Subject: Field prototype of our lunar rover, two a year

Hello,

We run the field trials for a small lunar mission team. We need a four-wheeled rover prototype that our drivers can operate by radio on coastal dunes, so that they practise and our wheel and camera people get data before flight hardware exists. We expect to order two a year, as each season brings changes.

It travels fully assembled, antennas on, in a case with 650 x 550 x 430 mm inside. One person carries it over soft sand, so keep it under 5 kg. It should do 0.1 m/s on firm ground and climb a square-edged rock 100 mm high with any wheel, while all four wheels stay on the ground. Our soil group asks for 1.2 N m continuous and 2.5 N m peak at each wheel. People will lean on it: either end of the body must take 25 N downward.

The electrical budget is 22 W for two hours, on a 14.4 V nominal supply, charged from our 24 V adapters. Expect full sun, air up to 40 °C and fine blown sand.

We supply four cameras (21 mm square boards, 14 mm lens barrels), to look forward, back, left and right, each 15 degrees down. We also supply a forward range sensor, 64 x 55 x 20 mm, and two rod antennas with SMA connectors, 112 mm long, for 900 MHz and 2.4 GHz. A wheel drive or a board must be replaceable in the field tent with hand tools.

We are aiming at about EUR 20,000 a rover, without the parts we supply. We understand that you would build it in your own prototype workshop, which has no autoclave. Two a year will not pay for moulds or dies.

Please tell us what you would propose.

Regards,
Field trials lead

# The design

**A 100 mm rock under any wheel**

The rock sets the wheel. I want the axle above the rock's top edge, so that the wheel rolls up rather than pushing at a wall. A diameter of 216 mm over the grousers puts the axle at 108 mm, 8 mm above that edge.

Six wheels would climb better, but three of 216 mm in line take 648 mm of the 650 mm case and leave no gap between them. Four wheels on a 364 mm wheelbase leave 148 mm between front and rear.

A rigid frame would lift a wheel at the first rock. Springs would keep contact, but they load the wheels unevenly and let the cameras bob. I choose two passive rockers, one a side, tied by a differential so that the body takes the mean of their angles. The worst case is rocks under two diagonal wheels: each rocker then tilts asin(100/364) = 16 degrees, in opposite directions, while the body keeps its pitch. I put the stops at 20.

Steering is by skidding. Steered wheels would need four more gearmotors, over 0.4 kg at 106 g each, and joints that sand can enter. The price is side load on every wheel.

**Torque, and keeping the ground off the gearbox**

I budget 4.1 kg, but allow for 4.5 kg until one is weighed. One side then carries 22 N. If a single wheel has to lift all of that at its full radius, it needs 22 x 0.108 = 2.4 N m, inside the 2.5 N m asked for.

The motor is a bought 22 mm brushless unit with a 400:1 planetary gearbox made for 3 N m. At 16 mN m/A, 55% efficiency and 0.04 A idling current, 0.38 A gives 0.34 x 0.016 x 400 x 0.55 = 1.2 N m. The drive boards limit each motor to 0.75 A, which gives 2.5 N m. At 10 rpm the motor turns at 4,000 rpm and needs 6.7 V, plus 4.2 V for the winding: 10.9 V before losses in the bridge. Four lithium cells in series supply that almost to the end of their charge.

The simplest wheel mounting is straight on the gearbox shaft. A skidding wheel with 22 N on it and a grip of 0.8 puts 1.9 N m of bending there, about 90 MPa in a 6 mm shaft and far too much for the gearbox's small bearings. So the wheel's hub runs on two 25 x 37 mm bearings around the housing's nose, 12 mm apart. An Oldham coupling with a bronze slider passes only torque. A felt ring in front of a labyrinth keeps sand out.

The wheel is turned and milled from one 6061 billet. Eight a year pay for no casting pattern, and a built-up wheel would need jigs and many joints. The rim is 0.8 mm thick, with fifteen grousers 17 mm high. Three of the six spokes lie flat and three dive toward the inner edge of the rim, so together they brace it against side load.

**Rockers that carry their own wiring**

Each arm is a 12 mm square 6063 tube with 1 mm walls. Where it enters the rocker fitting, 128 mm from the axle, wheel load and peak torque together give 22 x 0.128 + 2.5 = 5.3 N m. The section modulus is 149 mm³, so the stress is 36 MPa. Arms are bonded and pinned to milled 6061 ends, which avoids welding and straightening thin tube. The motor's lead runs inside.

Both rockers turn on one fixed 14 mm cross tube of 7075, with an 8 mm bore. A bevel-gear differential would sit exactly on that line and block the leads. I put a bar behind it instead, on an upright pivot 72 mm aft, with a turnbuckle link to a lever on each rocker. Leads pass through the tube and only twist as a rocker moves. The links' length also sets the body's pitch, 4 degrees nose-up.

The hand on the body sizes this linkage. At the tail, 238 mm behind the pivot, 25 N gives 6 N m, or 3 N m for each rocker. On a 38 mm lever that is 79 N in each link and 158 N on the bar's pivot. That force acts 11 mm above the post, so the M5 thread of the shoulder screw sees about 270 MPa. Class 12.9 steel yields only at about 1,080 MPa. The 1 mm floor would not take the post's pull alone, so a 12 mm high beam spreads it to the folds of the tub.

**A body without an autoclave**

A carbon shell would be lightest, but it is best cured in an autoclave, and two rovers a year can't carry its moulds within EUR 20,000 each. Printing the whole body would mean several large prints and many seams. I split it by shape. The lower tub and upper shell are 1 mm 5052 sheet, laser-cut and folded. The faceted nose, tail and camera mounts are printed ABS, then filled and plated. Large windows in the shell save mass, and those in the roof give access; thin panels and two decks close them. Bright surfaces turn away most of the sun.

The computer presses on the rear deck through a soft thermal pad. Silvered film covers that deck: at a tenth absorbed, about 0.0215 m² takes in 2.2 W of full sun, and the film radiates well where bare polished metal would not.

The antennas lean back on the tail. Even upright they would reach only about 394 mm, so the case needs no folding joint.

**Two hours on four cells**

Two hours at 22 W take 44 Wh. Four 18650 cells of 3.6 V and 3.4 Ah would hold 49 Wh. Ageing would use up those 5 Wh of reserve, and a second set in parallel would add almost 0.2 kg. So I take four 21700 cells of 5 Ah: 4 x 3.6 x 5 = 72 Wh for about 0.1 kg more, at the price of a longer charge and a larger cradle. At 47 mm from front to back, it just fits the 51 mm between the nose's lip and the differential's post. The pack sits low in the front of the tub and is charged in place. Two drive boards, a power board and a radio board stand on spacers. An isolation plug, a motor switch and the charging socket are in the tail.

**Building it and opening it in a tent**

The tub comes first: beam, post, brackets and levers with their screws snug. The cross tube then lines up its three seats before they are tightened. Sleeves, boards, pivot leads, battery and differential follow while the tub is open. Nose, tail and shell close it. The rockers go on from outside with four screws each, then the decks, and the wheels last.

A rocker comes off after its cover is opened and two plugs are parted. For a drive, its plug is parted there too, the six cap screws come out, and its lead is drawn out through the arm. The leads to the rear deck have slack, so it lifts 110 mm and a hand reaches the plugs.

**Check against the brief**

- Case: met. About 583 x 486 x 380 mm on level ground, over wheels, hubs and antenna tips.
- Mass under 5 kg: met on estimate, 4.1 to 4.5 kg; to be weighed.
- Speed: met. 60 degrees a second on a 108 mm radius is 0.11 m/s.
- Wheel torque: 1.2 N m is met by calculation. The 2.5 N m peak leaves nothing for the felt's drag, so the 0.75 A limit must rise, within the gearbox's 3 N m.
- 100 mm rock: rocker travel suffices, 16 of 20 degrees; whether the torque does, at 2.4 N m, hangs on that limit and the weighed mass; grip on the edge is to be tested.
- 25 N on either end: by calculation the shoulder screw holds, and the M3 ball screws, at about 220 MPa, do in grade A2-70, which yields at 450; the polymer rod ends are to be pull-tested at 100 N, as the links' 79 N rises to about 85 N at the ends of travel, and the printed nose and tail are to be tested at 25 N.
- Two hours at 22 W: met by calculation. Of the pack's 72 Wh the two hours take 44, which leaves 28 Wh for ageing; to be tested. That the rover draws no more than 22 W isn't shown: motors at 1.2 N m take 13.4 W, cameras, range sensor and computer 7.4 W; radio, boards and losses are still to be added.
- 14.4 V supply and 24 V charging: met, with four 3.6 V cells and a 16.8 V charger on the power board.
- Range sensor and antennas: met, each has its seat.
- Cameras: met. All four have seats and look 15 degrees down on level ground. With every seat at 15 degrees to the body, the 4-degree pitch would leave the front camera at 11 and the rear one at 19. So the front seat stands at 19 degrees to the body and the rear one at 11.
- Sun, 40 °C and sand: to be tested, above all the felt seals and the plated ABS. How hot cells and boards get in the closed body must be worked out first.
- Field repair: met for the wheel drives and the radio board. For the power board or a drive board the upper shell must come off, and for a drive board the differential bar too; this is to be tried in a tent. The battery is built in and is a workshop job. So is the protection board glued to its lid, which misses the brief until it has screws and plugs.
- Cost: not costed; quotes must be held against EUR 20,000 before release. Folded sheet, prints without moulds, bought gearmotors and four identical wheel drives serve it.

Two further points stay open. The body clears the ground by about 142 mm, but the drive flanges beside the wheels clear only 82 mm, so a 100 mm rock just inside a wheel can catch one. They need sloping guards, unless you tell us that drivers can steer clear. There are no brakes either: shorted windings only slow a wheel that already turns, so gear friction alone must hold the rover on a slope; this is to be tried on a dune, and if it creeps, the motors need brakes.

design.py (build123d, millimetres) builds the pieces and their assembly, and ends with product, the parts list, where each made piece names the folder of its shop programs. Its other words: bodies: what moves as one, the first standing still; joins: how the copies of a body hold; joints: a tree, each at 0 in the pose drawn; stops: copies that meet at the end of a range; loops: pins that close a linkage; rolls: how it runs on the floor; cables: drawn only; order: each copy with the way it comes from, and how far; show: about six seconds of the product at work; along: threaded on before the wire is fixed; yearly: how many are made in a year; spec: the ratings, loads, sizes and flows of such a product; drives: what moves each axis. Part 1 of 3:

FILE: design.py
"""SORATO lunar micro-rover, field prototype: four driven wheels on two rockers with a differential bar.

x is the rover's left and -y is forward. What belongs to the body is sized from the rocker pivot, in the body's own pitched frame.
"""
import functools
from math import asin, atan2, cos, degrees, hypot, radians, sin, tan

from build123d import *


# ---------------------------------------------------------------- stance
WHEELBASE, TRACK = 364, 410
AXLE_Z, PIVOT_Z = 108, 180
BODY_PITCH = 4  # nose up
ROCKER_TRAVEL = 20  # each way
SIDES = (1, -1)  # left, right
CORNERS = ((1, -1, 80), (-1, -1, 31), (1, 1, 74), (-1, 1, 102))  # side, end, and the angle of a flat spoke above forward

# ---------------------------------------------------------------- threads and small parts
PITCH = {2: 0.4, 2.5: 0.45, 3: 0.5, 4: 0.7, 5: 0.8}
CLEAR = {2: 2.4, 2.5: 2.9, 3: 3.4, 4: 4.5}
SHEET_CLEAR = 3.2  # M2.5, where bent sheets and prints must line up
CLINCH_HOLE = 4.2  # self-clinching nuts and standoffs, M2.5
INSERT_LENGTH = {2: 3, 2.5: 4}
SHEET, BEND_R, BEND_K = 1, 1, 0.38
SLIP = 0.03  # off the shaft of a pilot
HUB_GRIP, SLEEVE_GRIP, JOURNAL_PLAY = 0.02, 0.01, 0.01  # bearings: the outer ring turns and is pressed in, the inner slides on
BOND_PLAY, COLLAR_PLAY = 0.02, 0.4  # round a bonded bearing; round the collar that centres an inner spacer
LEAD = 0.3  # lead-in chamfers

# ---------------------------------------------------------------- wheel, with z outward from its inner edge
WHEEL_W, RIM_R, RIM_WALL = 70, 91, 0.8
GROUSERS, GROUSER_T, GROUSER_ROOT = 15, 1, 3.2
SPOKE_W, SPOKE_T, SPOKE_ROOT = 14, 2.5, 5.2
SEAT_Z, BOSS_Z, BOSS_FLOOR = 52, 73, 4
BOSS_TOP_R, BOSS_R, BOSS_CONE = 15.5, 28, 41
DIVE_Z, DIVE_T, DIVE_ROOT = 15, 3, 5  # where the three inclined spokes meet the rim; their depth; their root radius
OUTER_PCD, INNER_PCD, RING_SCREWS = 47, 22, 6
OUTER_GRIP, INNER_GRIP, HEAD_BORE = 5, 1.5, 5
HUB_PILOT, COUPLING_PILOT = 40, 12
WHEEL_X = (TRACK - WHEEL_W) / 2

# ---------------------------------------------------------------- wheel drive, as distances from the middle plane
DRIVE_X = 146  # the housing's flange face
HOUSING_D, HOUSING_BORE, FLANGE_D, FLANGE_T, SPIGOT = 42, 40, 52, 4.5, 1.5
SEAL_X, SEAL_T, SEAL_D, LABYRINTH_D = 201, 3, 43, 33
SEAL_SQUEEZE, SEAL_LIP, SEAL_RELIEF = 0.6, 36, 1.6  # only a narrow lip of the hub wipes the felt, deeper than the hub's end play; its cone sheds sand
WHEEL_BEARING = (25, 37, 7, 28.8)  # 6805: bore, outside, width, inner ring
BEARING_X = (206, 218)
NOSE_X, GEARBOX_X, NOSE_BORE, NOSE_FLOOR, NOSE_RECESS = 228, 221, 22.5, 225, 21.5
WHEEL_CLIP = (23.9, 29, 1.2)  # DIN 471 25: groove, outside, thickness
HUB_FLANGE_D, HUB_RIB_X, HUB_GROOVE = 54, 208, (210, 216)
GEARBOX_D, GEARBOX_L, MOTOR_D, MOTOR_L = 22, 46, 21, 17
GEARBOX_PILOT, GEARBOX_PCD, GEARBOX_SCREWS = 12, 17, 6
SHAFT_D, SHAFT_L, SHAFT_FLAT, FLAT_L = 6, 19, 2.5, 12
MOTOR_SOCKET, MOTOR_CABLE = (13, 5, 4), 3.2
# An Oldham coupling: the dog on the shaft slides one way in the slider, and the coupling's jaws the other way
DOG_D, DOG_FLATS, DOG_HUB, DOG_BORE_FLAT = 17, 9, 8.6, SHAFT_FLAT + 0.02
SLIDER_X, SLIDER_D, SLIDER_T, NOTCH_ROOT = 231, 26, 4, 7.3
COUPLING_D, JAW_W, JAW_BORE = 28, 5, 19
FLOAT, SLIDE_PLAY = 0.5, 0.05  # free travel, radial and axial; play across the sliding faces
CAP_T = 2
HUB_X = SEAL_X + SEAL_T - SEAL_SQUEEZE
HUB_END = BEARING_X[1] + WHEEL_BEARING[2]
SEAT_X, COUPLING_FACE = WHEEL_X + SEAT_Z, WHEEL_X + BOSS_Z - BOSS_FLOOR

# ---------------------------------------------------------------- rocker
ARM, ARM_WALL, ARM_CORNER, GLUE_GAP = 12, 1, 0.5, 0.1  # square tube
ARM_END_T = ARM - 2 * (ARM_WALL + GLUE_GAP)
ARM_X = DRIVE_X - ARM_END_T / 2
ARM_REACH = hypot(WHEELBASE / 2, PIVOT_Z - AXLE_Z)
ARM_SLOPE = degrees(atan2(PIVOT_Z - AXLE_Z, WHEELBASE / 2))
ARM_START, ARM_L, SOCKET_MOUTH = 48, 121, 68  # from the pivot
SPIGOT_REACH, ARM_PIN, PIN_FROM_END = 46, 2, 10
CABLE_WAY, CABLE_OFFSET, GROMMET_W, GROMMET_T = 5.5, 1, 10.4, 3  # the cable runs beside the arm's axis, clear of the pins
ARM_LINER, LINER_START, ARM_PIN_L = (5.4, 4.6, 130), 19, 4  # outside, bore and length of the one straight tube that guides a lead's plug through its arm
PLUG_D, PLUG_L, PLUG_AT, PLUG_LANE = 4, 9, 22.5, 143.3  # each half of a motor lead's connector, and where they meet in the fitting
FITTING_X, FITTING_FLOOR, FITTING_SKIN, FITTING_WALL = 128, 3, 1.2, 1.6
FITTING_T = ARM_X + ARM / 2 + GLUE_GAP - FITTING_X
FITTING_TOP, FITTING_SHOULDER, FITTING_BOTTOM, SOCKET_HALF = (24, 23), (60, 1), (34, -25), 9
COVER_SCREWS = ((23, 19), (58.5, -6))

# ---------------------------------------------------------------- pivot and differential, all
PIVOT_BEARING = (12, 21, 5, 14.9)  # 6801
PIVOT_BEARING_X = (88, 124)
PIVOT_CLIP = (11.5, 15, 1)  # DIN 471 12
CROSS_D, CROSS_BORE, CROSS_HALF, CROSS_SEAT = 14, 8, 132, 14.03  # ground tube, in seats reamed oversize
CROSS_CLIP = (13.4, 18, 1)  # DIN 471 14
DIMPLE_D, DIMPLE_DEPTH = 4.1, 1.2  # the brackets' set screws enter the tube
CABLE_SLOT = (34, 24, 7.4)  # from the middle, long, wide
LINER_BORE, LINER_X = 7.5, (46, 133)  # a plug passes beside the other lead
SLEEVE_D, SLEEVE_FLANGE_D, SLEEVE_PCD, SLEEVE_NECK, SLEEVE_FLATS = 25, 34, 29, (23, 17), 21
SLEEVE_END = PIVOT_BEARING_X[1] + PIVOT_BEARING[2]
LEVER_X, LEVER_T, LEVER_L, LEVER_W, LEVER_HUB = 77, 8, 38, 8, 30
BRACKET_X, BRACKET_T, BRACKET_FOOT = 66, 8, 17
PAD_D, PAD_L, PAD_ORBIT, PAD_PLAY = 11, 10, 27, 0.08
STOP_SHANK, STOP_GRIP, STOP_BODY, STOP_HEAD = 6, 0.025, 7, (9, 1.2)
BAR_Y, BAR_Z, BAR_T, BAR_HUB, BAR_TIP = 72, 34, 6, 18, 9
POST_T, POST_FOOT, POST_SHELF = 8, -4, 13
BEAM_Y, BEAM_T, BEAM_H, BEAM_END_H, BEAM_FOOT = 86, 6, 12, 8, 80
BUSH_D, BUSH_GRIP, BUSH_FLANGE, SHOULDER = 9, 0.06, (14, 1.5), (6, 8)
BALL_D, BALL_W, ROD_END_D, ROD_END_W, ROD_END_L = 8, 6, 13, 4.5, 18.5
WASHER_T, TURNBUCKLE_L = 0.5, 55
LINK_X = LEVER_X - WASHER_T - BALL_W / 2
COLLAR_D, COLLAR_X, COLLAR_GAP, PIVOT_SEAL_T = 30, 122, 0.6, 1.5

# ---------------------------------------------------------------- body
FLOOR_Z, CHINE_Z, BAND_Z, SHOULDER_Z, DECK_Z = -24, 16, 95, 131, 138
CHINE_X, FLANK_LEAN, TUB_RISE, SHOULDER_FALL = 122, 22, 50, 30
TUB_Y, SHELL_Y = (-74, 142), (-112, 224)
FLANK_REAR = ((213, 54), (209, BAND_Z))
PANEL_T, DECK_HALF, BRIDGE_HALF, BRIDGE_T, BRIDGE_FOOT = 0.5, 61, 28, 3.6, 120
WALL, LIP_W, LIP_T, LIP_PLAY, SEAM = 1.6, 12, 2, 0.15, 0.3
TUB_TABS, TAB_W = ((-58, -22), (22, 126)), 13
CHINE_SCREWS = ((-40, 24), (34, 24), (114, 24))
HOOD_FLANK_SCREWS, TAIL_FLANK_SCREWS = ((-106, 105), (-85, 52)), ((206, 110), (201, 56))
HOOD_TUB_SCREW, TAIL_TUB_SCREW, FLOOR_SCREW_X = (-68, 2), (136, 2), 60
DECK_SCREW_X, DECK_SCREW_Y, BRIDGE_SCREW, BRIDGE_GRIP = 54, (-106, -44, 44, 130, 218), (36, 16), 2
FACE_Y, WINDOW_Z, FACE_LEAN, FACE_HALF = -177, 58, 7, 41
WINDOW, REVEAL = (61, 52), 6
CAMERA_DIP, POD_TOP, POD_HALF = 15, 18, 17
FRONT_EYE, SIDE_EYE, REAR_EYE = (212, 142, CAMERA_DIP + BODY_PITCH), (87, 143, CAMERA_DIP), (224.5, 138, CAMERA_DIP - BODY_PITCH)  # out from the pivot, up, and the dip in the body
BEZEL, BEZEL_TIP, BEZEL_H, BEZEL_SCREW, BEZEL_GRIP, BEZEL_HEAD_R = 33, 17, 15, 13, 2, 2.2
LENS_D, LENS_L, CAMERA_BOARD, CAMERA_SCREW = 14, 20, 21, 8
ANTENNA_FOOT, ANTENNA_LEAN, ANTENNA_D, ANTENNA_L = (20, 226, 116), 26, 8, 112
TAIL_Y, SHELF_T = 238, 4.6
SMA_D, SMA_HOLE = 6.35, 6.5  # SMA bulkhead, 1/4-36
REAR_POD_Y, REAR_POD_HALF = 186, 19
CHINE_GASKET_T, CHINE_GASKET_SPAN, GASKET_BITE = 3, (-1.5, 18.5), 0.3  # closed-cell foam; its span is up the flank from the chine
POD_GASKET_T, POD_GASKET_SQUEEZE, LEDGE_W = 2, 0.6, 5
FILM_T, FILM_MARGIN = 0.125, 1

# ---------------------------------------------------------------- electrics, all
SENSOR, SENSOR_POST, SENSOR_SCREW = (64, 55, 20), 36.5, 20
CELL_D, CELL_L, CELL_PITCH, STRIP_T, STRIP_W = 21.4, 70.8, 21.8, 0.3, 8  # size 21700
BATTERY_Y, CRADLE_FLOOR, CRADLE_ROOM, CRADLE_POST = -36.5, 2, (72.4, 44.2), (40.5, 17)
HEATER, FOAM_T, FOAM_SQUEEZE, LID_T = (56, 36, 1), 3, 0.8, 2
LEAD_BAY, LEAD_X, LEAD_NOTCH = (89, 25), 42, (2.2, 38)  # over both closed bays; where the leads rise; width and root of their notches in the lid
PACK_LEADS = {"minus": (-1, -9), "plus": (-1, -4.5), "second tap": (-1, 8),
              "first tap": (1, -4.5), "thermistor": (1, 0), "third tap": (1, 4.5), "heater": (1, 9)}  # side, and y
PROTECTION, THERMISTOR, POLE_SHOULDER = (50, 22, 4), (3, 8), 69.6
IMU, IMU_Y, IMU_SCREWS = (18, 24), 20, 8
PCB_T, STANDOFF_L = 1.6, 6
DRIVE_PCB, DRIVE_PCB_AT = (54, 64), (35, 50)
POWER_PCB, POWER_PCB_AT = (150, 40), (0, 110)
RADIO_PCB, RADIO_PCB_AT = (70, 40), (0, 160)
COMPUTER, COMPUTER_AT, SPREADER, THERMAL_T = (72, 56), (0, 84), (26, 3.3), 2
PCB_EDGE, PCB_CORNER = 3.5, 2
TAIL_PANEL_Z, TAIL_PANEL_X, PANEL_WALL = 66, (-26, 0, 26), 3  # motor switch, isolation plug, charging socket
SOCKET_BODY, SOCKET_SCREW = (11, 6), 10  # XT30 panel socket
CAMERA_PLUG, GROMMET_SLOT = (8, 5), (12, 6)
TIE_BASE, TIE_EYE, TIE_HEIGHT = 10, 5, 4


# ================================================================ shared shapes and places
def polar(r, angle):
    return r * cos(radians(angle)), r * sin(radians(angle))


def ring_of(pcd, count, start=0):
    return [polar(pcd / 2, start + 360 * k / count) for k in range(count)]


def both_sides(half):
    """The half of an outline at +x, closed by its mirror image."""
    return [*half, *((-x, y) for x, y in reversed(half))]


def outline(corners, plane=Plane.XY):
    return plane * Face(Wire.make_polygon([(*c, 0) for c in corners]))


def chamfered(corners):
    """A lathe profile of (diameter, z) corners as (radius, z); a third number is that corner's chamfer."""
    points = [Vector(c[0] / 2, c[1]) for c in corners]
    out = []
    for k, corner in enumerate(corners):
        beside = (points[k - 1], points[(k + 1) % len(points)])
        out += [points[k] + (p - points[k]).normalized() * corner[2] for p in beside] if len(corner) > 2 else [points[k]]
    return [(p.X, p.Y) for p in out]


def lathe_section(profile):
    """The half section of a turned piece, from its outside and its inside, each listed with z rising."""
    outside, inside = profile
    return outline(chamfered([*outside, *reversed(inside)]), Plane.XZ)


def sleeve_profile(outer, inner, length, edge=0.2):
    return [(outer, 0, edge), (outer, length, edge)], [(inner, 0, edge), (inner, length, edge)]


def collared(profile, room, width=1.5):
    """An inner spacer, with a collar that centres it in the outer one until the shaft goes in."""
    (first, last), inside = profile
    start, end = (last[1] - width) / 2, (last[1] + width) / 2
    return [first, (first[0], start), (room - COLLAR_PLAY, start), (room - COLLAR_PLAY, end), (first[0], end), last], inside


def blind_thread(d, depth):
    """A tapped hole down -z, with its tap drill three pitches deeper."""
    core, deep = (d - PITCH[d]) / 2, depth + 3 * PITCH[d]
    corners = [(0, 0), (d / 2, 0), (d / 2, -depth), (core, -depth), (core, -deep), (0, -deep - core * tan(radians(31)))]
    return Solid.revolve(outline(corners, Plane.XZ), 360, Axis.Z)


def rod(d, start, end):
    """A cylinder along z, between two heights."""
    return Solid.make_cylinder(d / 2, abs(end - start), Plane.XY.offset(min(start, end)))


def block(size, start, end, at=(0, 0)):
    return Solid.make_box(*size, abs(end - start), Plane((at[0] - size[0] / 2, at[1] - size[1] / 2, min(start, end))))


def put(shape, places, mode=Mode.ADD):
    add([place * shape for place in places], mode=mode)


def frame(origin, z_dir, x_dir):
    return Plane(origin, x_dir, z_dir).location


def faceted(corners, spine, facets, wall=0):
    """A body of flat facets, mirrored about x = 0. The spine's corners join their mirror images. With a wall: the room inside."""
    def sewn(at):
        point = lambda name, side: Vector(side * at[name].X, at[name].Y, at[name].Z)
        loops = [[point(a, 1), point(b, 1), point(b, -1), point(a, -1)] for a, b in zip(spine, spine[1:] + spine[:1])]
        loops += [[point(n, side) for n in (facet[0], b, c)] for facet in facets for b, c in zip(facet[1:], facet[2:]) for side in SIDES]
        return Solid(Shell([Face(Wire.make_polygon(loop)) for loop in loops])).fix()

    places = {name: Vector(p) for name, p in corners.items()}
    body = sewn(places)
    if not wall:
        return body
    faces = [(face.normal_at(), [Vector(v) for v in face.vertices()]) for face in body.faces()]
    for name, place in places.items():
        normals, inward = [n for n, points in faces if any((p - place).length < 1e-3 for p in points)], Vector()
        for normal in normals * 20:
            inward += normal * max(wall - inward.dot(normal), 0)
        places[name] = place - inward
    return sewn(places)


def setback(angle):
    return (BEND_R + SHEET) * tan(radians(angle) / 2)


def allowance(angle):
    return radians(angle) * (BEND_R + BEND_K * SHEET)


def folded(flat, bends):
    """A symmetric blank, folded up along lines parallel to y. bends: (x at which the bend starts, angle)."""
    strip = lambda x0, x1: (flat & outline([(x0, -500), (x1, -500), (x1, 500), (x0, 500)])).faces()
    parts, place, x = [], Location(), 0
    for start, angle in [*bends, (500, 0)]:
        parts += [place * Solid.extrude(face, (0, 0, SHEET)) for face in strip(x, start)]
        if angle:
            centre, x = (start, 0, SHEET + BEND_R), start + allowance(angle)
            for box in (face.bounding_box() for face in strip(start, x)):
                cut = outline([(box.min.Y, 0), (box.max.Y, 0), (box.max.Y, SHEET), (box.min.Y, SHEET)], Plane.YZ.offset(start))
                parts.append(place * Solid.revolve(cut, angle, Axis(centre, (0, -1, 0))))
            place = place * Pos(centre) * Rot(0, -angle, 0) * Pos(-x, 0, -SHEET - BEND_R)
    half = parts[0].fuse(*parts[1:])
    return half.fuse(half.mirror(Plane.YZ)).clean()


BODY = Pos(0, 0, PIVOT_Z) * Rot(-BODY_PITCH, 0, 0)
FLIP = Rot(180, 0, 0)


# ================================================================ wheel and drive; z points outward along the axle
RIM_BORE_R = RIM_R - RIM_WALL
BOSS_CONE_Z = BOSS_Z - (BOSS_R - BOSS_TOP_R) / tan(radians(BOSS_CONE))
DISH_Z = SEAT_Z + SPOKE_T
DIVE_START = (BOSS_R + 1, SEAT_Z)
DIVE_SLOPE = (SEAT_Z - DIVE_Z) / (RIM_BORE_R - DIVE_START[0])
DIVE_KNEE = DIVE_START[0] + (DIVE_T - SPOKE_T) / DIVE_SLOPE
BLEND = 0.02  # root radii end this far inside the wall that they meet
HUB_SEAT, WHEEL_JOURNAL = WHEEL_BEARING[1] - HUB_GRIP, WHEEL_BEARING[0] - JOURNAL_PLAY
WHEEL_STEP_Z = HUB_END - WHEEL_X + 0.05  # this step keeps the outer bearing in the hub
WHEEL_BORE = [(HUB_PILOT, SEAT_Z, LEAD), (HUB_PILOT, WHEEL_STEP_Z), (35, WHEEL_STEP_Z), (35, 63), (COUPLING_D + 2, BOSS_Z - BOSS_FLOOR),
              (COUPLING_PILOT, BOSS_Z - BOSS_FLOOR), (COUPLING_PILOT, BOSS_Z)]


def dive_z(r):
    """The inner face of an inclined spoke."""
    return SEAT_Z - (r - DIVE_START[0]) * DIVE_SLOPE


@functools.cache
def tread_outline():
    with BuildSketch() as tread:
        Circle(RIM_R)
        with PolarLocations(AXLE_Z - 10, GROUSERS):
            Rectangle(20, GROUSER_T)
        fillet([v for v in tread.vertices() if abs(hypot(v.X, v.Y) - RIM_R) < 0.01], GROUSER_ROOT)
    return tread.sketch


@functools.cache
def spoke_windows():
    with BuildSketch() as windows:
        Circle(RIM_BORE_R + BLEND)
        Circle(BOSS_R - BLEND, mode=Mode.SUBTRACT)
        with PolarLocations(RIM_R / 2, RING_SCREWS):
            Rectangle(RIM_R + 2, SPOKE_W, mode=Mode.SUBTRACT)
        fillet(windows.vertices(), SPOKE_ROOT)
    return windows.sketch


@functools.cache
def dive_section():
    """An inclined spoke in the plane of the axle, with its root in the rim's wall."""
    wall, end = RIM_BORE_R + 2 * BLEND, RIM_R - 0.4
    with BuildSketch(Plane.XZ) as section:
        Polygon((BOSS_R - 1, SEAT_Z), DIVE_START, (end, dive_z(end)), (end, DIVE_Z + 15), (wall, DIVE_Z + 15), (wall, dive_z(wall) + DIVE_T),
                (DIVE_KNEE, DISH_Z), (BOSS_R - 1, DISH_Z), align=None)
        fillet([v for v in section.vertices() if abs(v.X - wall) < 0.01 and v.Y < DIVE_Z + 5], DIVE_ROOT)
    return section.sketch


def make_wheel():
    flat = outline([(BOSS_R - 1, SEAT_Z), (RIM_R - 0.4, SEAT_Z), (RIM_R - 0.4, DISH_Z), (BOSS_R - 1, DISH_Z)], Plane.XZ)
    boss = [(2 * BOSS_R, SEAT_Z), (2 * BOSS_R, BOSS_CONE_Z), (2 * BOSS_TOP_R, BOSS_Z)]
    with BuildPart() as wheel:
        for k in range(RING_SCREWS):  # flat and inclined spokes in turn
            revolve(Rot(0, 0, 60 * k - 29) * (dive_section() if k % 2 else flat), Axis.Z, 58)
        extrude(spoke_windows(), BOSS_Z, dir=(0, 0, 1), mode=Mode.SUBTRACT)
        revolve(Rot(0, 0, 30) * lathe_section((boss, WHEEL_BORE)), Axis.Z)
        extrude(tread_outline() - Rot(0, 0, 30) * Face(Wire.make_circle(RIM_BORE_R)), WHEEL_W, dir=(0, 0, 1))
        for pcd, floor in ((OUTER_PCD, SEAT_Z + OUTER_GRIP), (INNER_PCD, BOSS_Z - BOSS_FLOOR + INNER_GRIP)):
            with Locations((0, 0, BOSS_Z)), PolarLocations(pcd / 2, RING_SCREWS):
                CounterBoreHole(CLEAR[2.5] / 2, HEAD_BORE / 2, BOSS_Z - floor, BOSS_Z - SEAT_Z)
    return wheel.part


def from_x(origin, *lists):
    """Profiles given in distances from the middle plane, moved to the piece's own origin."""
    return tuple([(d, x - origin, *edge) for d, x, *edge in corners] for corners in lists)


HUB_PROFILE = from_x(
    HUB_X,
    [(SEAL_LIP, HUB_X), (SEAL_D + 1, HUB_X + SEAL_RELIEF), (SEAL_D + 1, HUB_RIB_X),
     (HUB_FLANGE_D, HUB_RIB_X, LEAD), (HUB_FLANGE_D, HUB_GROOVE[0]), (HUB_PILOT + 1, HUB_GROOVE[0]),
     (HUB_PILOT + 1, HUB_GROOVE[1]), (HUB_FLANGE_D, HUB_GROOVE[1]), (HUB_FLANGE_D, SEAT_X, LEAD), (HUB_PILOT - SLIP, SEAT_X), (HUB_PILOT - SLIP, HUB_END - 0.2, 0.5)],
    [(LABYRINTH_D + 1, HUB_X, LEAD), (LABYRINTH_D + 1, BEARING_X[0]), (HUB_SEAT, BEARING_X[0]), (HUB_SEAT, HUB_END - 0.2, LEAD)])


def make_hub():
    with BuildPart() as hub:
        revolve(lathe_section(HUB_PROFILE), Axis.Z)
        holes = [Pos(*p, -HUB_X) for p in ring_of(OUTER_PCD, RING_SCREWS)]
        put(rod(2.5, HUB_GROOVE[1], SEAT_X), holes, Mode.SUBTRACT)  # M2.5
        put(rod(2.5 - PITCH[2.5], HUB_RIB_X, HUB_GROOVE[0]), holes, Mode.SUBTRACT)
    return hub.part


HOUSING_PROFILE = from_x(
    DRIVE_X,
    [(HOUSING_D - SLIP, DRIVE_X - SPIGOT, LEAD), (HOUSING_D - SLIP, DRIVE_X), (FLANGE_D, DRIVE_X, LEAD), (FLANGE_D, DRIVE_X + FLANGE_T, LEAD),
     (HOUSING_D, DRIVE_X + FLANGE_T), (HOUSING_D, SEAL_X, LEAD), (LABYRINTH_D, SEAL_X), (LABYRINTH_D, BEARING_X[0] - 0.6, LEAD), (28, BEARING_X[0] - 0.6),
     (28, BEARING_X[0]), (WHEEL_JOURNAL, BEARING_X[0]), (WHEEL_JOURNAL, HUB_END), (WHEEL_CLIP[0], HUB_END), (WHEEL_CLIP[0], HUB_END + 1.3),
     (WHEEL_JOURNAL, HUB_END + 1.3), (WHEEL_JOURNAL, NOSE_X, 0.5)],
    [(HOUSING_BORE, DRIVE_X - SPIGOT), (HOUSING_BORE, SEAL_X - 1.5), (NOSE_BORE, SEAL_X - 1.5, 0.5), (NOSE_BORE, GEARBOX_X),
     (GEARBOX_PILOT, GEARBOX_X), (GEARBOX_PILOT, NOSE_FLOOR), (NOSE_RECESS, NOSE_FLOOR), (NOSE_RECESS, NOSE_X, LEAD)])
CAP_HOLES, GEARBOX_HOLES = ring_of(OUTER_PCD, RING_SCREWS, 30), ring_of(GEARBOX_PCD, GEARBOX_SCREWS)


def make_drive_housing():
    with BuildPart() as housing:
        revolve(lathe_section(HOUSING_PROFILE), Axis.Z)
        put(rod(2.5, 0, FLANGE_T), [Pos(*p) for p in CAP_HOLES], Mode.SUBTRACT)  # M2.5
        put(rod(CLEAR[2], GEARBOX_X, NOSE_FLOOR), [Pos(*p, -DRIVE_X) for p in GEARBOX_HOLES], Mode.SUBTRACT)
    return housing.part


SHAFT_END, SLIDER_END = GEARBOX_X + SHAFT_L, SLIDER_X + SLIDER_T
DOG_X = SHAFT_END - FLAT_L - LEAD  # its bore's chamfer stops on the end of the shaft's flat
DOG_PROFILE = from_x(
    DOG_X,
    [(DOG_D, DOG_X, LEAD), (DOG_D, SLIDER_END, LEAD), (DOG_HUB, SLIDER_END), (DOG_HUB, SHAFT_END, LEAD)],
    [(2 * SHAFT_FLAT, x, SHAFT_D / 2 - SHAFT_FLAT + LEAD) for x in (DOG_X, SHAFT_END)])
DOG_SET = Rot(0, 0, 90) * Pos(0, 0, (SLIDER_END - DOG_X) / 2) * Rot(0, 90, 0)  # the set screw's line
DOG_FLAT, JAW_FLAT = (DOG_FLATS - SLIDE_PLAY) / 2, (JAW_W - SLIDE_PLAY) / 2
JAW_L = SLIDER_T + FLOAT


@functools.cache
def dog_bore():
    with BuildSketch() as bore:
        Circle(SHAFT_D / 2)
        split(bisect_by=Plane.ZX.offset(DOG_BORE_FLAT), keep=Keep.BOTTOM)
    return bore.sketch


def make_drive_dog():
    """Its bore's flat carries the wheel's torque; the set screw only takes up the play. The shoulders of its two flats keep the slider."""
    with BuildPart() as dog:
        revolve(lathe_section(DOG_PROFILE), Axis.Z)
        extrude(dog_bore(), SHAFT_END - DOG_X, dir=(0, 0, 1), mode=Mode.SUBTRACT)
        with Locations((0, 0, SLIDER_X - DOG_X)), PolarLocations(DOG_FLAT, 2):
            Box(DOG_D, DOG_D, SLIDER_T, align=(Align.MIN, Align.CENTER, Align.MIN), mode=Mode.SUBTRACT)
        put(rod(3, 0, DOG_D), [DOG_SET], Mode.SUBTRACT)  # M3
    return dog.part


@functools.cache
def slider_outlines():
    with BuildSketch() as rim:
        Circle(SLIDER_D / 2)
        with PolarLocations(NOTCH_ROOT, 2, 90):
            RectangleRounded(SLIDER_D, JAW_W, 1.6, align=(Align.MIN, Align.CENTER), mode=Mode.SUBTRACT)
    with BuildSketch() as window:
        RectangleRounded(DOG_D + 2 * FLOAT, DOG_FLATS, 1.6)
    return rim.sketch, window.sketch


def make_slider():
    """Floats, greased, between dog and jaws, so that only torque reaches the gearbox's shaft."""
    with BuildPart() as slider:
        extrude(slider_outlines()[0], SLIDER_T, dir=(0, 0, 1))
        extrude(slider_outlines()[1], SLIDER_T, dir=(0, 0, 1), mode=Mode.SUBTRACT)
        chamfer(slider.faces().filter_by(Axis.Z).edges(), LEAD)
    return slider.part


DOG_ROOM = (DOG_HUB + 2 * FLOAT, SHAFT_END + 2 * FLOAT)
COUPLING_PROFILE = from_x(
    SLIDER_X,
    [(COUPLING_D, SLIDER_X, LEAD), (COUPLING_D, COUPLING_FACE, LEAD), (COUPLING_PILOT - SLIP, COUPLING_FACE), (COUPLING_PILOT - SLIP, WHEEL_X + BOSS_Z, 0.5)],
    [(JAW_BORE, SLIDER_X, LEAD), (JAW_BORE, SLIDER_X + JAW_L), (DOG_ROOM[0], SLIDER_X + JAW_L), DOG_ROOM, (0, DOG_ROOM[1]), (0, WHEEL_X + BOSS_Z)])


def make_coupling():
    """Is screwed into the wheel's boss, which it closes. Its two jaws enter the slider's notches."""
    with BuildPart() as coupling:
        revolve(lathe_section(COUPLING_PROFILE), Axis.Z)
        with PolarLocations(JAW_FLAT, 2):
            Box(COUPLING_D, COUPLING_D, JAW_L, align=(Align.MIN, Align.CENTER, Align.MIN), mode=Mode.SUBTRACT)
        put(rod(2.5, JAW_L, COUPLING_FACE - SLIDER_X), [Pos(*p) for p in ring_of(INNER_PCD, RING_SCREWS)], Mode.SUBTRACT)  # M2.5
    return coupling.part


CAP_PROFILE = ([(FLANGE_D, -CAP_T, 0.5), (FLANGE_D, 0), (HOUSING_D - SLIP, 0), (HOUSING_D - SLIP, 0.8, LEAD)],
               [(0, -CAP_T), (0, 0.8)])


def make_end_cap():
    with BuildPart() as cap:
        revolve(lathe_section(CAP_PROFILE), Axis.Z)
        with Locations(CAP_HOLES):
            Hole(CLEAR[2.5] / 2)
    return cap.part


WHEEL_GAP = BEARING_X[1] - BEARING_X[0] - WHEEL_BEARING[2]
PIVOT_GAP = PIVOT_BEARING_X[1] - PIVOT_BEARING_X[0] - PIVOT_BEARING[2]
HUB_SPACER_BORE, SLEEVE_SPACER_BORE = 34.4, 19
HUB_SPACER = sleeve_profile(WHEEL_BEARING[1] - 0.1, HUB_SPACER_BORE, WHEEL_GAP)
NOSE_SPACER = collared(sleeve_profile(27.6, WHEEL_BEARING[0] + 0.1, WHEEL_GAP), HUB_SPACER_BORE)
SLEEVE_SPACER = sleeve_profile(PIVOT_BEARING[1] - 0.1, SLEEVE_SPACER_BORE, PIVOT_GAP)
JOURNAL_SPACER = collared(sleeve_profile(14, PIVOT_BEARING[0] + 0.1, PIVOT_GAP), SLEEVE_SPACER_BORE)


def turned(profile):
    with BuildPart() as piece:
        revolve(lathe_section(profile), Axis.Z)
    return piece.part


def make_hub_spacer():
    return turned(HUB_SPACER)


def make_nose_spacer():
    return turned(NOSE_SPACER)


def washer(outer, inner, thickness):
    with BuildPart() as piece:
        with BuildSketch():
            Circle(outer / 2)
            Circle(inner / 2, mode=Mode.SUBTRACT)
        extrude(amount=thickness)
    return piece.part


def make_hub_seal():
    """Soft wool felt, SAE F-13, in front of the labyrinth."""
    return washer(SEAL_D, LABYRINTH_D + 0.2, SEAL_T)


# ================================================================ rocker; z points outward, x along the arm or the rover
@functools.cache
def arm_end_outline():
    with BuildSketch() as end:
        Circle(FLANGE_D / 2)
        Rectangle(SPIGOT_REACH, ARM_END_T, align=(Align.MIN, Align.CENTER))
        fillet([v for v in end.vertices() if 0 < v.X < FLANGE_D / 2], 1.6)
        chamfer(end.vertices().group_by(Axis.X)[-1], 1)
    return end.sketch


ARM_END_PIN = ARM_REACH - ARM_START - ARM_L + PIN_FROM_END
CABLE_WAY_Z = ARM_END_T / 2 - CABLE_OFFSET


def make_arm_end():
    """The ring between cap and housing. Its spigot is bonded and pinned into the arm; the cable runs through it."""
    with BuildPart() as end:
        extrude(arm_end_outline(), ARM_END_T, dir=(0, 0, 1))
        Hole(HOUSING_D / 2)
        chamfer([e for e in end.edges().filter_by(GeomType.CIRCLE) if abs(e.radius - HOUSING_D / 2) < 0.01], LEAD)
        put(rod(CABLE_WAY, 0, SPIGOT_REACH), [Pos(0, 0, CABLE_WAY_Z) * Rot(0, 90, 0)], Mode.SUBTRACT)
        with Locations(CAP_HOLES):
            Hole(CLEAR[2.5] / 2)
        put(rod(ARM_PIN, CABLE_WAY_Z, ARM_END_T), [Pos(ARM_END_PIN, 0)], Mode.SUBTRACT)
    return end.part


def make_arm():
    with BuildPart() as arm:
        with BuildSketch(Plane.YZ):
            RectangleRounded(ARM, ARM, ARM_CORNER)
            Rectangle(ARM - 2 * ARM_WALL, ARM - 2 * ARM_WALL, mode=Mode.SUBTRACT)
        extrude(amount=ARM_L)
        put(rod(ARM_PIN, 0, ARM), [Pos(PIN_FROM_END, 0, -ARM), Pos(ARM_L - PIN_FROM_END, 0, 0)], Mode.SUBTRACT)
    return arm.part


def make_arm_grommet():
    """Holds the liner in the upper end of an arm"""
    with BuildPart() as grommet:
        with BuildSketch():
            Rectangle(GROMMET_W, GROMMET_W)
            with Locations((CABLE_OFFSET, 0)):
                Circle(ARM_LINER[0] / 2, mode=Mode.SUBTRACT)
        extrude(amount=GROMMET_T)
    return grommet.part


def along_arm(end, out, up=0):
    """A point of the fitting's outline, out along an arm and square to it."""
    x, y = polar(out, -ARM_SLOPE)
    dx, dy = polar(up, 90 - ARM_SLOPE)
    return end * (x + dx), y + dy


FITTING_HALF = [FITTING_TOP, FITTING_SHOULDER, along_arm(1, SOCKET_MOUTH, SOCKET_HALF), along_arm(1, SOCKET_MOUTH, -SOCKET_HALF), FITTING_BOTTOM]
COVER_HOLES = [(end * x, y) for x, y in COVER_SCREWS for end in SIDES]
SLEEVE_HOLES = ring_of(SLEEVE_PCD, 4, 45)
SOCKET_FLOOR = FITTING_T - ARM - 2 * GLUE_GAP
FITTING_PINS = [along_arm(end, ARM_START + PIN_FROM_END) for end in SIDES]
FITTING_BORE = PIVOT_BEARING[1] - 2  # its edge keeps the outer bearing in the sleeve


@functools.cache
def fitting_outline():
    with BuildSketch() as fitting:
        Polygon(*reversed(both_sides(FITTING_HALF)), align=None)
        fillet(fitting.vertices(), 1.5)
    return fitting.sketch


@functools.cache
def fitting_pockets():
    """The room for the cables, and the two deeper parts of it beside the sleeve's flange."""
    top, low = FITTING_TOP[1] - FITTING_WALL, FITTING_BOTTOM[1] + FITTING_WALL
    half = [(19, top), (19, 14.5), (34, 14.5), (54, 2.5), (54, -9), (40, low)]
    with BuildSketch() as room:
        Polygon(*reversed(both_sides(half)), align=None)
        fillet(room.vertices(), 3.2)
    with BuildSketch() as deep:
        for end in SIDES:
            Polygon(*[(end * x, y) for x, y in ((20, 14), (34, 14), (53.5, 2.3), (53.5, -9), (39.6, low + 0.5), (20, low + 0.5))][::-end], align=None)
        fillet(deep.vertices(), 3.2)
    return room.sketch, deep.sketch


def socket_outline(end):
    half = ARM / 2 + GLUE_GAP
    return [along_arm(end, out, up) for out, up in ((ARM_START - 6, -half), (SOCKET_MOUTH + 8, -half), (SOCKET_MOUTH + 8, half), (ARM_START - 6, half))]


def make_rocker_fitting():
    with BuildPart() as fitting:
        extrude(fitting_outline(), FITTING_T, dir=(0, 0, 1))
        for pocket, floor in zip(fitting_pockets(), (FITTING_FLOOR, FITTING_SKIN)):
            extrude(Pos(0, 0, floor) * pocket, FITTING_T, dir=(0, 0, 1), mode=Mode.SUBTRACT)
        for end in SIDES:
            extrude(outline(socket_outline(end), Plane.XY.offset(SOCKET_FLOOR)), FITTING_T, dir=(0, 0, 1), mode=Mode.SUBTRACT)
        put(rod(SLEEVE_FLANGE_D, 0, SLEEVE_END - FITTING_X), [Pos()], Mode.SUBTRACT)
        Hole(FITTING_BORE / 2)
        with Locations(SLEEVE_HOLES):
            Hole(CLEAR[2.5] / 2)
        with Locations(FITTING_PINS):
            Hole(ARM_PIN / 2)
        put(blind_thread(2.5, 6), [Pos(*p, FITTING_T) for p in COVER_HOLES], Mode.SUBTRACT)
    return fitting.part


def make_rocker_cover():
    with BuildPart() as cover:
        extrude(fitting_outline(), SHEET, dir=(0, 0, 1))
        with Locations(COVER_HOLES):
            Hole(CLEAR[2.5] / 2)
    return cover.part


# ================================================================ pivot and differential
SLEEVE_X = LEVER_X - 1
SLEEVE_SEAT, PIVOT_JOURNAL = PIVOT_BEARING[1] - SLEEVE_GRIP, PIVOT_BEARING[0] - JOURNAL_PLAY
SLEEVE_BORE, SEAT_END = PIVOT_BEARING[1] + BOND_PLAY, PIVOT_BEARING_X[0] + PIVOT_BEARING[2] + 1  # the inner bearing slides as far as its seat
SLEEVE_PROFILE = from_x(
    SLEEVE_X,
    [(SLEEVE_NECK[0] - SLIP, SLEEVE_X, 1), (SLEEVE_NECK[0] - SLIP, LEVER_X + LEVER_T), (SLEEVE_D, LEVER_X + LEVER_T, 0.5), (SLEEVE_D, PIVOT_BEARING_X[1]),
     (SLEEVE_FLANGE_D - SLIP, PIVOT_BEARING_X[1], LEAD), (SLEEVE_FLANGE_D - SLIP, SLEEVE_END, LEAD)],
    [(SLEEVE_NECK[1], SLEEVE_X, LEAD), (SLEEVE_NECK[1], PIVOT_BEARING_X[0]), (SLEEVE_SEAT, PIVOT_BEARING_X[0]), (SLEEVE_SEAT, SEAT_END),
     (SLEEVE_BORE, SEAT_END + 1), (SLEEVE_BORE, SLEEVE_END, LEAD)])
NECK_FLAT, NECK_L = (SLEEVE_FLATS - SLIP) / 2, LEVER_X + LEVER_T - SLEEVE_X


def make_pivot_sleeve():
    """Turns on the cross tube. It carries the rocker outside the tub and, on two flats, the lever inside."""
    with BuildPart() as sleeve:
        revolve(lathe_section(SLEEVE_PROFILE), Axis.Z)
        with PolarLocations(NECK_FLAT, 2):
            Box(5, SLEEVE_D, NECK_L, align=(Align.MIN, Align.CENTER, Align.MIN), mode=Mode.SUBTRACT)
        put(rod(2.5, PIVOT_BEARING_X[1], SLEEVE_END), [Pos(*p, -SLEEVE_X) for p in SLEEVE_HOLES], Mode.SUBTRACT)  # M2.5
    return sleeve.part


def make_sleeve_spacer():
    return turned(SLEEVE_SPACER)


def make_journal_spacer():
    return turned(JOURNAL_SPACER)


CROSS_END = [(CROSS_D, PIVOT_BEARING_X[0], LEAD), (PIVOT_JOURNAL, PIVOT_BEARING_X[0]), (PIVOT_JOURNAL, SLEEVE_END), (PIVOT_CLIP[0], SLEEVE_END),
             (PIVOT_CLIP[0], SLEEVE_END + 1.1), (PIVOT_JOURNAL, SLEEVE_END + 1.1), (PIVOT_JOURNAL, CROSS_HALF, 0.5)]
STOP_GROOVE = (BRACKET_X + BRACKET_T, BRACKET_X + BRACKET_T + 1.1)
CROSS_STOP = [(CROSS_D, STOP_GROOVE[0]), *((CROSS_CLIP[0], x) for x in STOP_GROOVE), (CROSS_D, STOP_GROOVE[1])]
CROSS_PROFILE = ([*((d, -x, *edge) for d, x, *edge in reversed(CROSS_END)), *CROSS_STOP, *CROSS_END], [(CROSS_BORE, -CROSS_HALF, 0.5), (CROSS_BORE, CROSS_HALF, 0.5)])
DIMPLES, DIMPLE_FLOOR = [s * (BRACKET_X + BRACKET_T / 2) for s in SIDES], CROSS_D / 2 - DIMPLE_DEPTH


def make_cross_tube():
    """Goes in until its circlip meets the left bracket. The set screws in its dimples then lock it, slots upward."""
    with BuildPart() as tube:
        revolve(lathe_section(CROSS_PROFILE), Axis.Z)
        with BuildSketch(Plane.XZ):
            with Locations([(0, s * CABLE_SLOT[0]) for s in SIDES]):
                SlotOverall(*CABLE_SLOT[1:], rotation=90)
        extrude(amount=-CROSS_D, mode=Mode.SUBTRACT)
        put(rod(DIMPLE_D, DIMPLE_FLOOR, CROSS_D), [Pos(0, 0, x) * Rot(-90, 0, 0) for x in DIMPLES], Mode.SUBTRACT)
    return tube.part


LEVER_BOSS = LEVER_HUB / 2 + 2.5


@functools.cache
def lever_outline():
    with BuildSketch() as lever:
        Circle(LEVER_HUB / 2)
        Rectangle(LEVER_BOSS, 10, align=(Align.MIN, Align.CENTER))
        with Locations((0, LEVER_L / 2)):
            SlotCenterToCenter(LEVER_L, LEVER_W, rotation=90)
        fillet([v for v in lever.vertices() if abs(hypot(v.X, v.Y) - LEVER_HUB / 2) < 0.01], 3.2)
    return lever.sketch


@functools.cache
def lever_bore():
    with BuildSketch() as bore:
        Circle(SLEEVE_NECK[0] / 2)
        Rectangle(SLEEVE_FLATS, LEVER_HUB, mode=Mode.INTERSECT)
        fillet(bore.vertices(), 1.6)
    return bore.sketch


def make_lever():
    with BuildPart() as lever:
        extrude(lever_outline(), LEVER_T, dir=(0, 0, 1))
        extrude(lever_bore(), LEVER_T, dir=(0, 0, 1), mode=Mode.SUBTRACT)
        chamfer([e for face in lever.faces().filter_by(Axis.Z) for e in face.inner_wires()[0].edges()], LEAD)
        with Locations((0, LEVER_L)):
            Hole(3 / 2)  # M3
        put(rod(4, 0, LEVER_BOSS), [Pos(0, 0, LEVER_T / 2) * Rot(0, 90, 0)], Mode.SUBTRACT)  # M4
    return lever.part


# Brackets and post are flat pieces: x runs aft, y up, and z is their thickness.
FLOOR_TOP = FLOOR_Z + SHEET
PAD_ANGLE = ROCKER_TRAVEL + degrees(asin(((PAD_D + LEVER_W) / 2 + PAD_PLAY) / PAD_ORBIT))
PAD_HOLES = [polar(PAD_ORBIT, 90 + BODY_PITCH + way * PAD_ANGLE) for way in SIDES]
FROM_BELOW = Rot(90, 0, 0)


@functools.cache
def bracket_outline():
    foot = BRACKET_FOOT + 5
    with BuildSketch() as bracket:
        Polygon(*both_sides([(foot, FLOOR_TOP), (foot, -12), (12, -8), (12, 6), (26, 15), (26, 27), (9, 27), (7, POST_SHELF)]), align=None)
        fillet([v for v in bracket.vertices() if v.Y > FLOOR_TOP], 3.2)
    return bracket.sketch


def make_pivot_bracket():
    with BuildPart() as bracket:
        extrude(bracket_outline(), BRACKET_T, dir=(0, 0, 1))
        Hole(CROSS_SEAT / 2)
        chamfer([e for e in bracket.edges().filter_by(GeomType.CIRCLE) if abs(e.radius - CROSS_SEAT / 2) < 0.01], LEAD)
        with Locations(PAD_HOLES):
            Hole(STOP_SHANK / 2)
        chamfer([e for e in bracket.edges().filter_by(GeomType.CIRCLE) if abs(e.radius - STOP_SHANK / 2) < 0.01], LEAD)
        put(blind_thread(3, 8), [Pos(s * BRACKET_FOOT, FLOOR_TOP, BRACKET_T / 2) * FROM_BELOW for s in SIDES], Mode.SUBTRACT)
        put(rod(4, 0, -POST_SHELF), [Pos(0, 0, BRACKET_T / 2) * FROM_BELOW], Mode.SUBTRACT)  # M4
    return bracket.part


PAD_PROFILE = sleeve_profile(PAD_D, STOP_BODY + 0.1, PAD_L, LEAD)
STOP_NECK, STOP_END = PAD_L + 0.2, PAD_L + 0.2 + STOP_HEAD[1]
STOP_PROFILE = ([(STOP_SHANK + STOP_GRIP, 0.2 - BRACKET_T, 0.5), (STOP_SHANK + STOP_GRIP, 0), (STOP_BODY, 0), (STOP_BODY, STOP_NECK), (STOP_HEAD[0], STOP_NECK),
                 (STOP_HEAD[0], STOP_END, LEAD)], [(0, 0.2 - BRACKET_T), (0, STOP_END)])


def make_stop_pin():
    return turned(STOP_PROFILE)


def make_stop_pad():
    return turned(PAD_PROFILE)


@functools.cache
def beam_outline():
    with BuildSketch() as beam:
        Polygon(*both_sides([(BEAM_FOOT + 4, 0), (BEAM_FOOT + 4, BEAM_END_H), (BEAM_FOOT - 4, BEAM_END_H), (12, BEAM_H)]), align=None)
        fillet([v for v in beam.vertices() if v.Y > 0], 1.5)
    return beam.sketch


def make_floor_beam():
    """Takes the post's load across the thin floor to the tub's bends. x runs across the rover."""
    with BuildPart() as beam:
        extrude(beam_outline(), BEAM_T, dir=(0, 0, 1))
        put(rod(3, 0, -BEAM_H), [Pos(s * BEAM_FOOT, 0, BEAM_T / 2) * FROM_BELOW for s in SIDES], Mode.SUBTRACT)  # M3
        put(rod(CLEAR[3], 0, -BEAM_H), [Pos(0, 0, BEAM_T / 2) * FROM_BELOW], Mode.SUBTRACT)
    return beam.part


POST_TOP = BAR_Z - BUSH_FLANGE[1]
POST_FEET = ((POST_FOOT, FLOOR_TOP), (BEAM_Y, FLOOR_TOP + BEAM_H))
IMU_HOLES = [IMU_Y + s * IMU_SCREWS for s in SIDES]


@functools.cache
def post_outlines():
    heel = (BEAM_Y + BEAM_T / 2, FLOOR_TOP + BEAM_H)
    with BuildSketch() as post:
        Polygon((-11, FLOOR_TOP), (BAR_Y + 7, FLOOR_TOP), (BAR_Y + 7, heel[1]), heel, (heel[0], 3), (BAR_Y + 7, POST_TOP), (BAR_Y - 7, POST_TOP),
                (IMU_Y + 16, POST_SHELF), (-11, POST_SHELF), align=None)
        fillet([v for v in post.vertices() if v.Y > FLOOR_TOP and (v.X, v.Y) != heel], 3.2)
    with BuildSketch() as window:
        Polygon((11, FLOOR_TOP + 4), (BAR_Y - 4, FLOOR_TOP + 4), (BAR_Y - 4, 14), (BAR_Y - 10, 23), (IMU_Y + 13, 3), (11, 3), align=None)
        fillet(window.vertices(), 3.2)
    return post.sketch, window.sketch


def make_differential_post():
    with BuildPart() as post:
        extrude(post_outlines()[0], POST_T, dir=(0, 0, 1))
        extrude(post_outlines()[1], POST_T, dir=(0, 0, 1), mode=Mode.SUBTRACT)
        Hole(CROSS_SEAT / 2)
        chamfer([e for e in post.edges().filter_by(GeomType.CIRCLE) if abs(e.radius - CROSS_SEAT / 2) < 0.01], LEAD)
        put(blind_thread(3, 8), [Pos(*p, POST_T / 2) * FROM_BELOW for p in POST_FEET], Mode.SUBTRACT)
        put(blind_thread(2.5, 5.5), [Pos(y, POST_SHELF, POST_T / 2) * FROM_BELOW * FLIP for y in IMU_HOLES], Mode.SUBTRACT)
        put(blind_thread(5, 11), [Pos(BAR_Y, POST_TOP, POST_T / 2) * FROM_BELOW * FLIP], Mode.SUBTRACT)
    return post.part


@functools.cache
def bar_outline():
    with BuildSketch() as bar:
        Polygon(*both_sides([(6, -BAR_HUB / 2), (LINK_X + 4.5, -BAR_TIP / 2), (LINK_X + 4.5, BAR_TIP / 2), (6, BAR_HUB / 2)]), align=None)
        fillet([v for v in bar.vertices() if abs(v.X) > LINK_X], 4)
    return bar.sketch


BAR_HOLES = [(s * x, d) for x, d in ((16, 10), (28, 8), (39, 7), (49, 6), (58, 5)) for s in SIDES]  # for lightness


def make_differential_bar():
    with BuildPart() as bar:
        extrude(bar_outline(), BAR_T, dir=(0, 0, 1))
        Hole(BUSH_D / 2)
        chamfer([e for e in bar.edges().filter_by(GeomType.CIRCLE) if abs(e.radius - BUSH_D / 2) < 0.01], LEAD)
        with Locations([(s * LINK_X, 0) for s in SIDES]):
            Hole(3 / 2)  # M3
        for x, d in BAR_HOLES:
            with Locations((x, 0)):
                Hole(d / 2)
    return bar.part


BUSH_L, BUSH_BORE = SHOULDER[1] - 0.15, SHOULDER[0] + BUSH_GRIP + 0.04  # the bore closes as the bush is pressed in
BUSH_PROFILE = ([(BUSH_FLANGE[0], 0), (BUSH_FLANGE[0], BUSH_FLANGE[1]), (BUSH_D + BUSH_GRIP, BUSH_FLANGE[1]), (BUSH_D + BUSH_GRIP, BUSH_L, LEAD)],
                [(BUSH_BORE, 0, 0.2), (BUSH_BORE, BUSH_L, 0.2)])


def make_bar_bush():
    return turned(BUSH_PROFILE)


def make_pivot_collar():
    """Gives the felt a square face on the tub's sloping side; the sleeve centres both while the glue sets. z points inward from that face."""
    rise = radians(TUB_RISE)
    with BuildPart() as collar:
        revolve(lathe_section(([(COLLAR_D, 0), (COLLAR_D, 40)], [(SLEEVE_D + 2 * COLLAR_GAP, 0), (SLEEVE_D + 2 * COLLAR_GAP, 40)])), Axis.Z)
        depth = COLLAR_X - CHINE_X + CHINE_Z / tan(rise)
        split(bisect_by=Plane((0, 0, depth), z_dir=(0, -cos(rise), -sin(rise))))
    return collar.part

def make_pivot_seal():
    """Soft wool felt, SAE F-13. Its bore wipes the sleeve's barrel, and its face stands clear of the flange."""
    return washer(COLLAR_D, SLEEVE_D - 2 * SEAL_SQUEEZE, PIVOT_SEAL_T)


# ================================================================ body, in the body's frame
def flank_x(z):
    return CHINE_X - (z - CHINE_Z) * tan(radians(FLANK_LEAN))


def tub_x(z):
    return CHINE_X - (CHINE_Z - z) / tan(radians(TUB_RISE))


DECK_X = flank_x(SHOULDER_Z) - (DECK_Z - SHOULDER_Z) / tan(radians(SHOULDER_FALL))
HULL = [(tub_x(FLOOR_Z), FLOOR_Z), (CHINE_X, CHINE_Z), (flank_x(SHOULDER_Z), SHOULDER_Z), (DECK_X, DECK_Z)]
NOSE_SEAM = [(TUB_Y[0], FLOOR_Z - 50), (TUB_Y[0], CHINE_Z), (SHELL_Y[0], BAND_Z), (SHELL_Y[0], DECK_Z + 50)]
TAIL_SEAM = [(TUB_Y[1], FLOOR_Z - 50), (TUB_Y[1], CHINE_Z), *FLANK_REAR, (SHELL_Y[1], SHOULDER_Z), (SHELL_Y[1], DECK_Z + 50)]


def on_flank(side, y, z):
    return frame((side * flank_x(z), y, z), (side * cos(radians(FLANK_LEAN)), 0, sin(radians(FLANK_LEAN))), (0, side, 0))


def on_tub(side, y, z):
    return frame((side * tub_x(z), y, z), (side * sin(radians(TUB_RISE)), 0, -cos(radians(TUB_RISE))), (0, side, 0))


def on_shoulder(side):
    middle = (side * (DECK_X + HULL[2][0]) / 2, 0, (DECK_Z + SHOULDER_Z) / 2)
    return frame(middle, (side * sin(radians(SHOULDER_FALL)), 0, cos(radians(SHOULDER_FALL))), (0, side, 0))


def on_floor(x, y):
    return Pos(x, y, FLOOR_Z) * FLIP


def on_deck(x, y):
    return Pos(x, y, DECK_Z)


def hull(inset):
    """The middle section of the body, drawn on past both ends."""
    section = outline(both_sides(HULL), Plane.XZ.offset(300))
    return Solid.extrude(Face(section.outer_wire().offset_2d(-inset, Kind.INTERSECTION)) if inset else section, (0, 600, 0))


def amidships(seam, shift):
    """All that lies on the pivot's side of a seam, with the seam moved that way by shift."""
    zone = outline([*seam, (0, seam[-1][1]), (0, seam[0][1])], Plane.YZ.offset(-200))
    return Solid.extrude(Face(zone.outer_wire().offset_2d(-shift, Kind.INTERSECTION)), (400, 0, 0))


def board_holes(size, at=(0, 0)):
    """In the corners, and in the middle of a long board."""
    columns = (1, 0, -1) if size[0] > 100 else SIDES
    return [(at[0] + a * (size[0] / 2 - PCB_EDGE), at[1] + b * (size[1] / 2 - PCB_EDGE)) for a in columns for b in SIDES]


# Each place is on the outer face of a sheet, with z pointing out.
HOOD_FLANK = [on_flank(s, *p) for p in HOOD_FLANK_SCREWS for s in SIDES]
TAIL_FLANK = [on_flank(s, *p) for p in TAIL_FLANK_SCREWS for s in SIDES]
HOOD_TUB = [*(on_tub(s, *HOOD_TUB_SCREW) for s in SIDES), *(on_floor(s * FLOOR_SCREW_X, HOOD_TUB_SCREW[0]) for s in SIDES)]
TAIL_TUB = [*(on_tub(s, *TAIL_TUB_SCREW) for s in SIDES), *(on_floor(s * FLOOR_SCREW_X, TAIL_TUB_SCREW[0]) for s in SIDES)]
CHINE = [on_flank(s, *p) for p in CHINE_SCREWS for s in SIDES]
DECK = [on_deck(s * DECK_SCREW_X, y) for y in DECK_SCREW_Y for s in SIDES]
BRIDGE_HOLES = [(a * BRIDGE_SCREW[0], b * BRIDGE_SCREW[1]) for a in SIDES for b in SIDES]
FOOT_HOLES = [*((s * (BRACKET_X + BRACKET_T / 2), e * BRACKET_FOOT) for s in SIDES for e in SIDES), (0, POST_FOOT), *((s * BEAM_FOOT, BEAM_Y) for s in SIDES)]
CRADLE_POSTS = [(a * CRADLE_POST[0], b * CRADLE_POST[1]) for a in SIDES for b in SIDES]
CRADLE_HOLES = [(x, BATTERY_Y + y) for x, y in CRADLE_POSTS]
FLOOR_STANDOFFS = [*(p for s in SIDES for p in board_holes(DRIVE_PCB, (s * DRIVE_PCB_AT[0], DRIVE_PCB_AT[1]))), *board_holes(POWER_PCB, POWER_PCB_AT)]
DECK_STANDOFFS = [*board_holes(COMPUTER, COMPUTER_AT), *board_holes(RADIO_PCB, RADIO_PCB_AT)]

TAB_BEND = 90 + FLANK_LEAN - TUB_RISE


def across_tub(z):
    """Where a height on the tub's side lies in the blank."""
    return HULL[0][0] - 2 * setback(TUB_RISE) + allowance(TUB_RISE) + (z - FLOOR_Z) / sin(radians(TUB_RISE))


TAB_START = across_tub(CHINE_Z) - SHEET / sin(radians(TAB_BEND)) - setback(TAB_BEND)
TUB_BENDS = [(HULL[0][0] - setback(TUB_RISE), TUB_RISE), (TAB_START, TAB_BEND)]


def across_tab(z):
    return TAB_START + allowance(TAB_BEND) - setback(TAB_BEND) + SHEET / tan(radians(TAB_BEND)) + (z - CHINE_Z) / cos(radians(FLANK_LEAN))


def holes(d, places):
    with Locations(places):
        Circle(d / 2, mode=Mode.SUBTRACT)


def paired(places):
    return [(s * x, y) for x, y in places for s in SIDES]


@functools.cache
def tub_blank():
    pivot_r = SLEEVE_D / 2 + COLLAR_GAP
    with BuildSketch() as blank:
        Polygon(*both_sides([(TAB_START, TUB_Y[0]), (TAB_START, TUB_Y[1])]), align=None)
        for y0, y1 in TUB_TABS:
            with Locations((0, (y0 + y1) / 2)):
                Rectangle(2 * (TAB_START + allowance(TAB_BEND) + TAB_W), y1 - y0)
        fillet([v for v in blank.vertices() if abs(v.X) > TAB_START + TAB_W], 3)
        holes(2, paired([(TAB_START - 0.2, y + way) for tab in TUB_TABS for y, way in zip(tab, (-1, 1))]))  # bend reliefs
        with Locations(paired([(across_tub(-0.3), 0)])):
            SlotOverall(2 * pivot_r / sin(radians(TUB_RISE)) + 0.8, 2 * pivot_r, mode=Mode.SUBTRACT)
        holes(CLINCH_HOLE, [*paired([(across_tab(z), y) for y, z in CHINE_SCREWS]), *FLOOR_STANDOFFS])
        holes(SHEET_CLEAR, [*paired([p for y, z in (HOOD_TUB_SCREW, TAIL_TUB_SCREW) for p in ((across_tub(z), y), (FLOOR_SCREW_X, y))]), *CRADLE_HOLES])
        holes(CLEAR[3], [*FOOT_HOLES, (0, BEAM_Y)])
    return blank.sketch


def make_lower_tub():
    with BuildPart() as tub:
        add(Pos(0, 0, FLOOR_Z) * folded(tub_blank(), TUB_BENDS))
    return tub.part


FLANK_BEND = 90 - FLANK_LEAN - SHOULDER_FALL
SHOULDER_W = (DECK_Z - SHOULDER_Z) / sin(radians(SHOULDER_FALL))
SHOULDER_START = DECK_X - 2 * setback(SHOULDER_FALL) + allowance(SHOULDER_FALL) + SHOULDER_W - setback(FLANK_BEND)
SHELL_BENDS = [(DECK_X - setback(SHOULDER_FALL), SHOULDER_FALL), (SHOULDER_START, FLANK_BEND)]


def across_flank(z):
    return SHOULDER_START + allowance(FLANK_BEND) - setback(FLANK_BEND) + (SHOULDER_Z - z) / cos(radians(FLANK_LEAN))


LOWER_FLANK = [(SHELL_Y[0], BAND_Z), (TUB_Y[0], CHINE_Z), (TUB_Y[1], CHINE_Z), *FLANK_REAR]
FLANK_WINDOWS = ([(-88, 83), (-64, 34), (28, 34), (28, 83)], [(42, 83), (42, 34), (146, 34), (190, 58), (190, 83)])
DECK_WINDOWS = ((-98, -38), (38, SHELL_Y[1] - LIP_W))
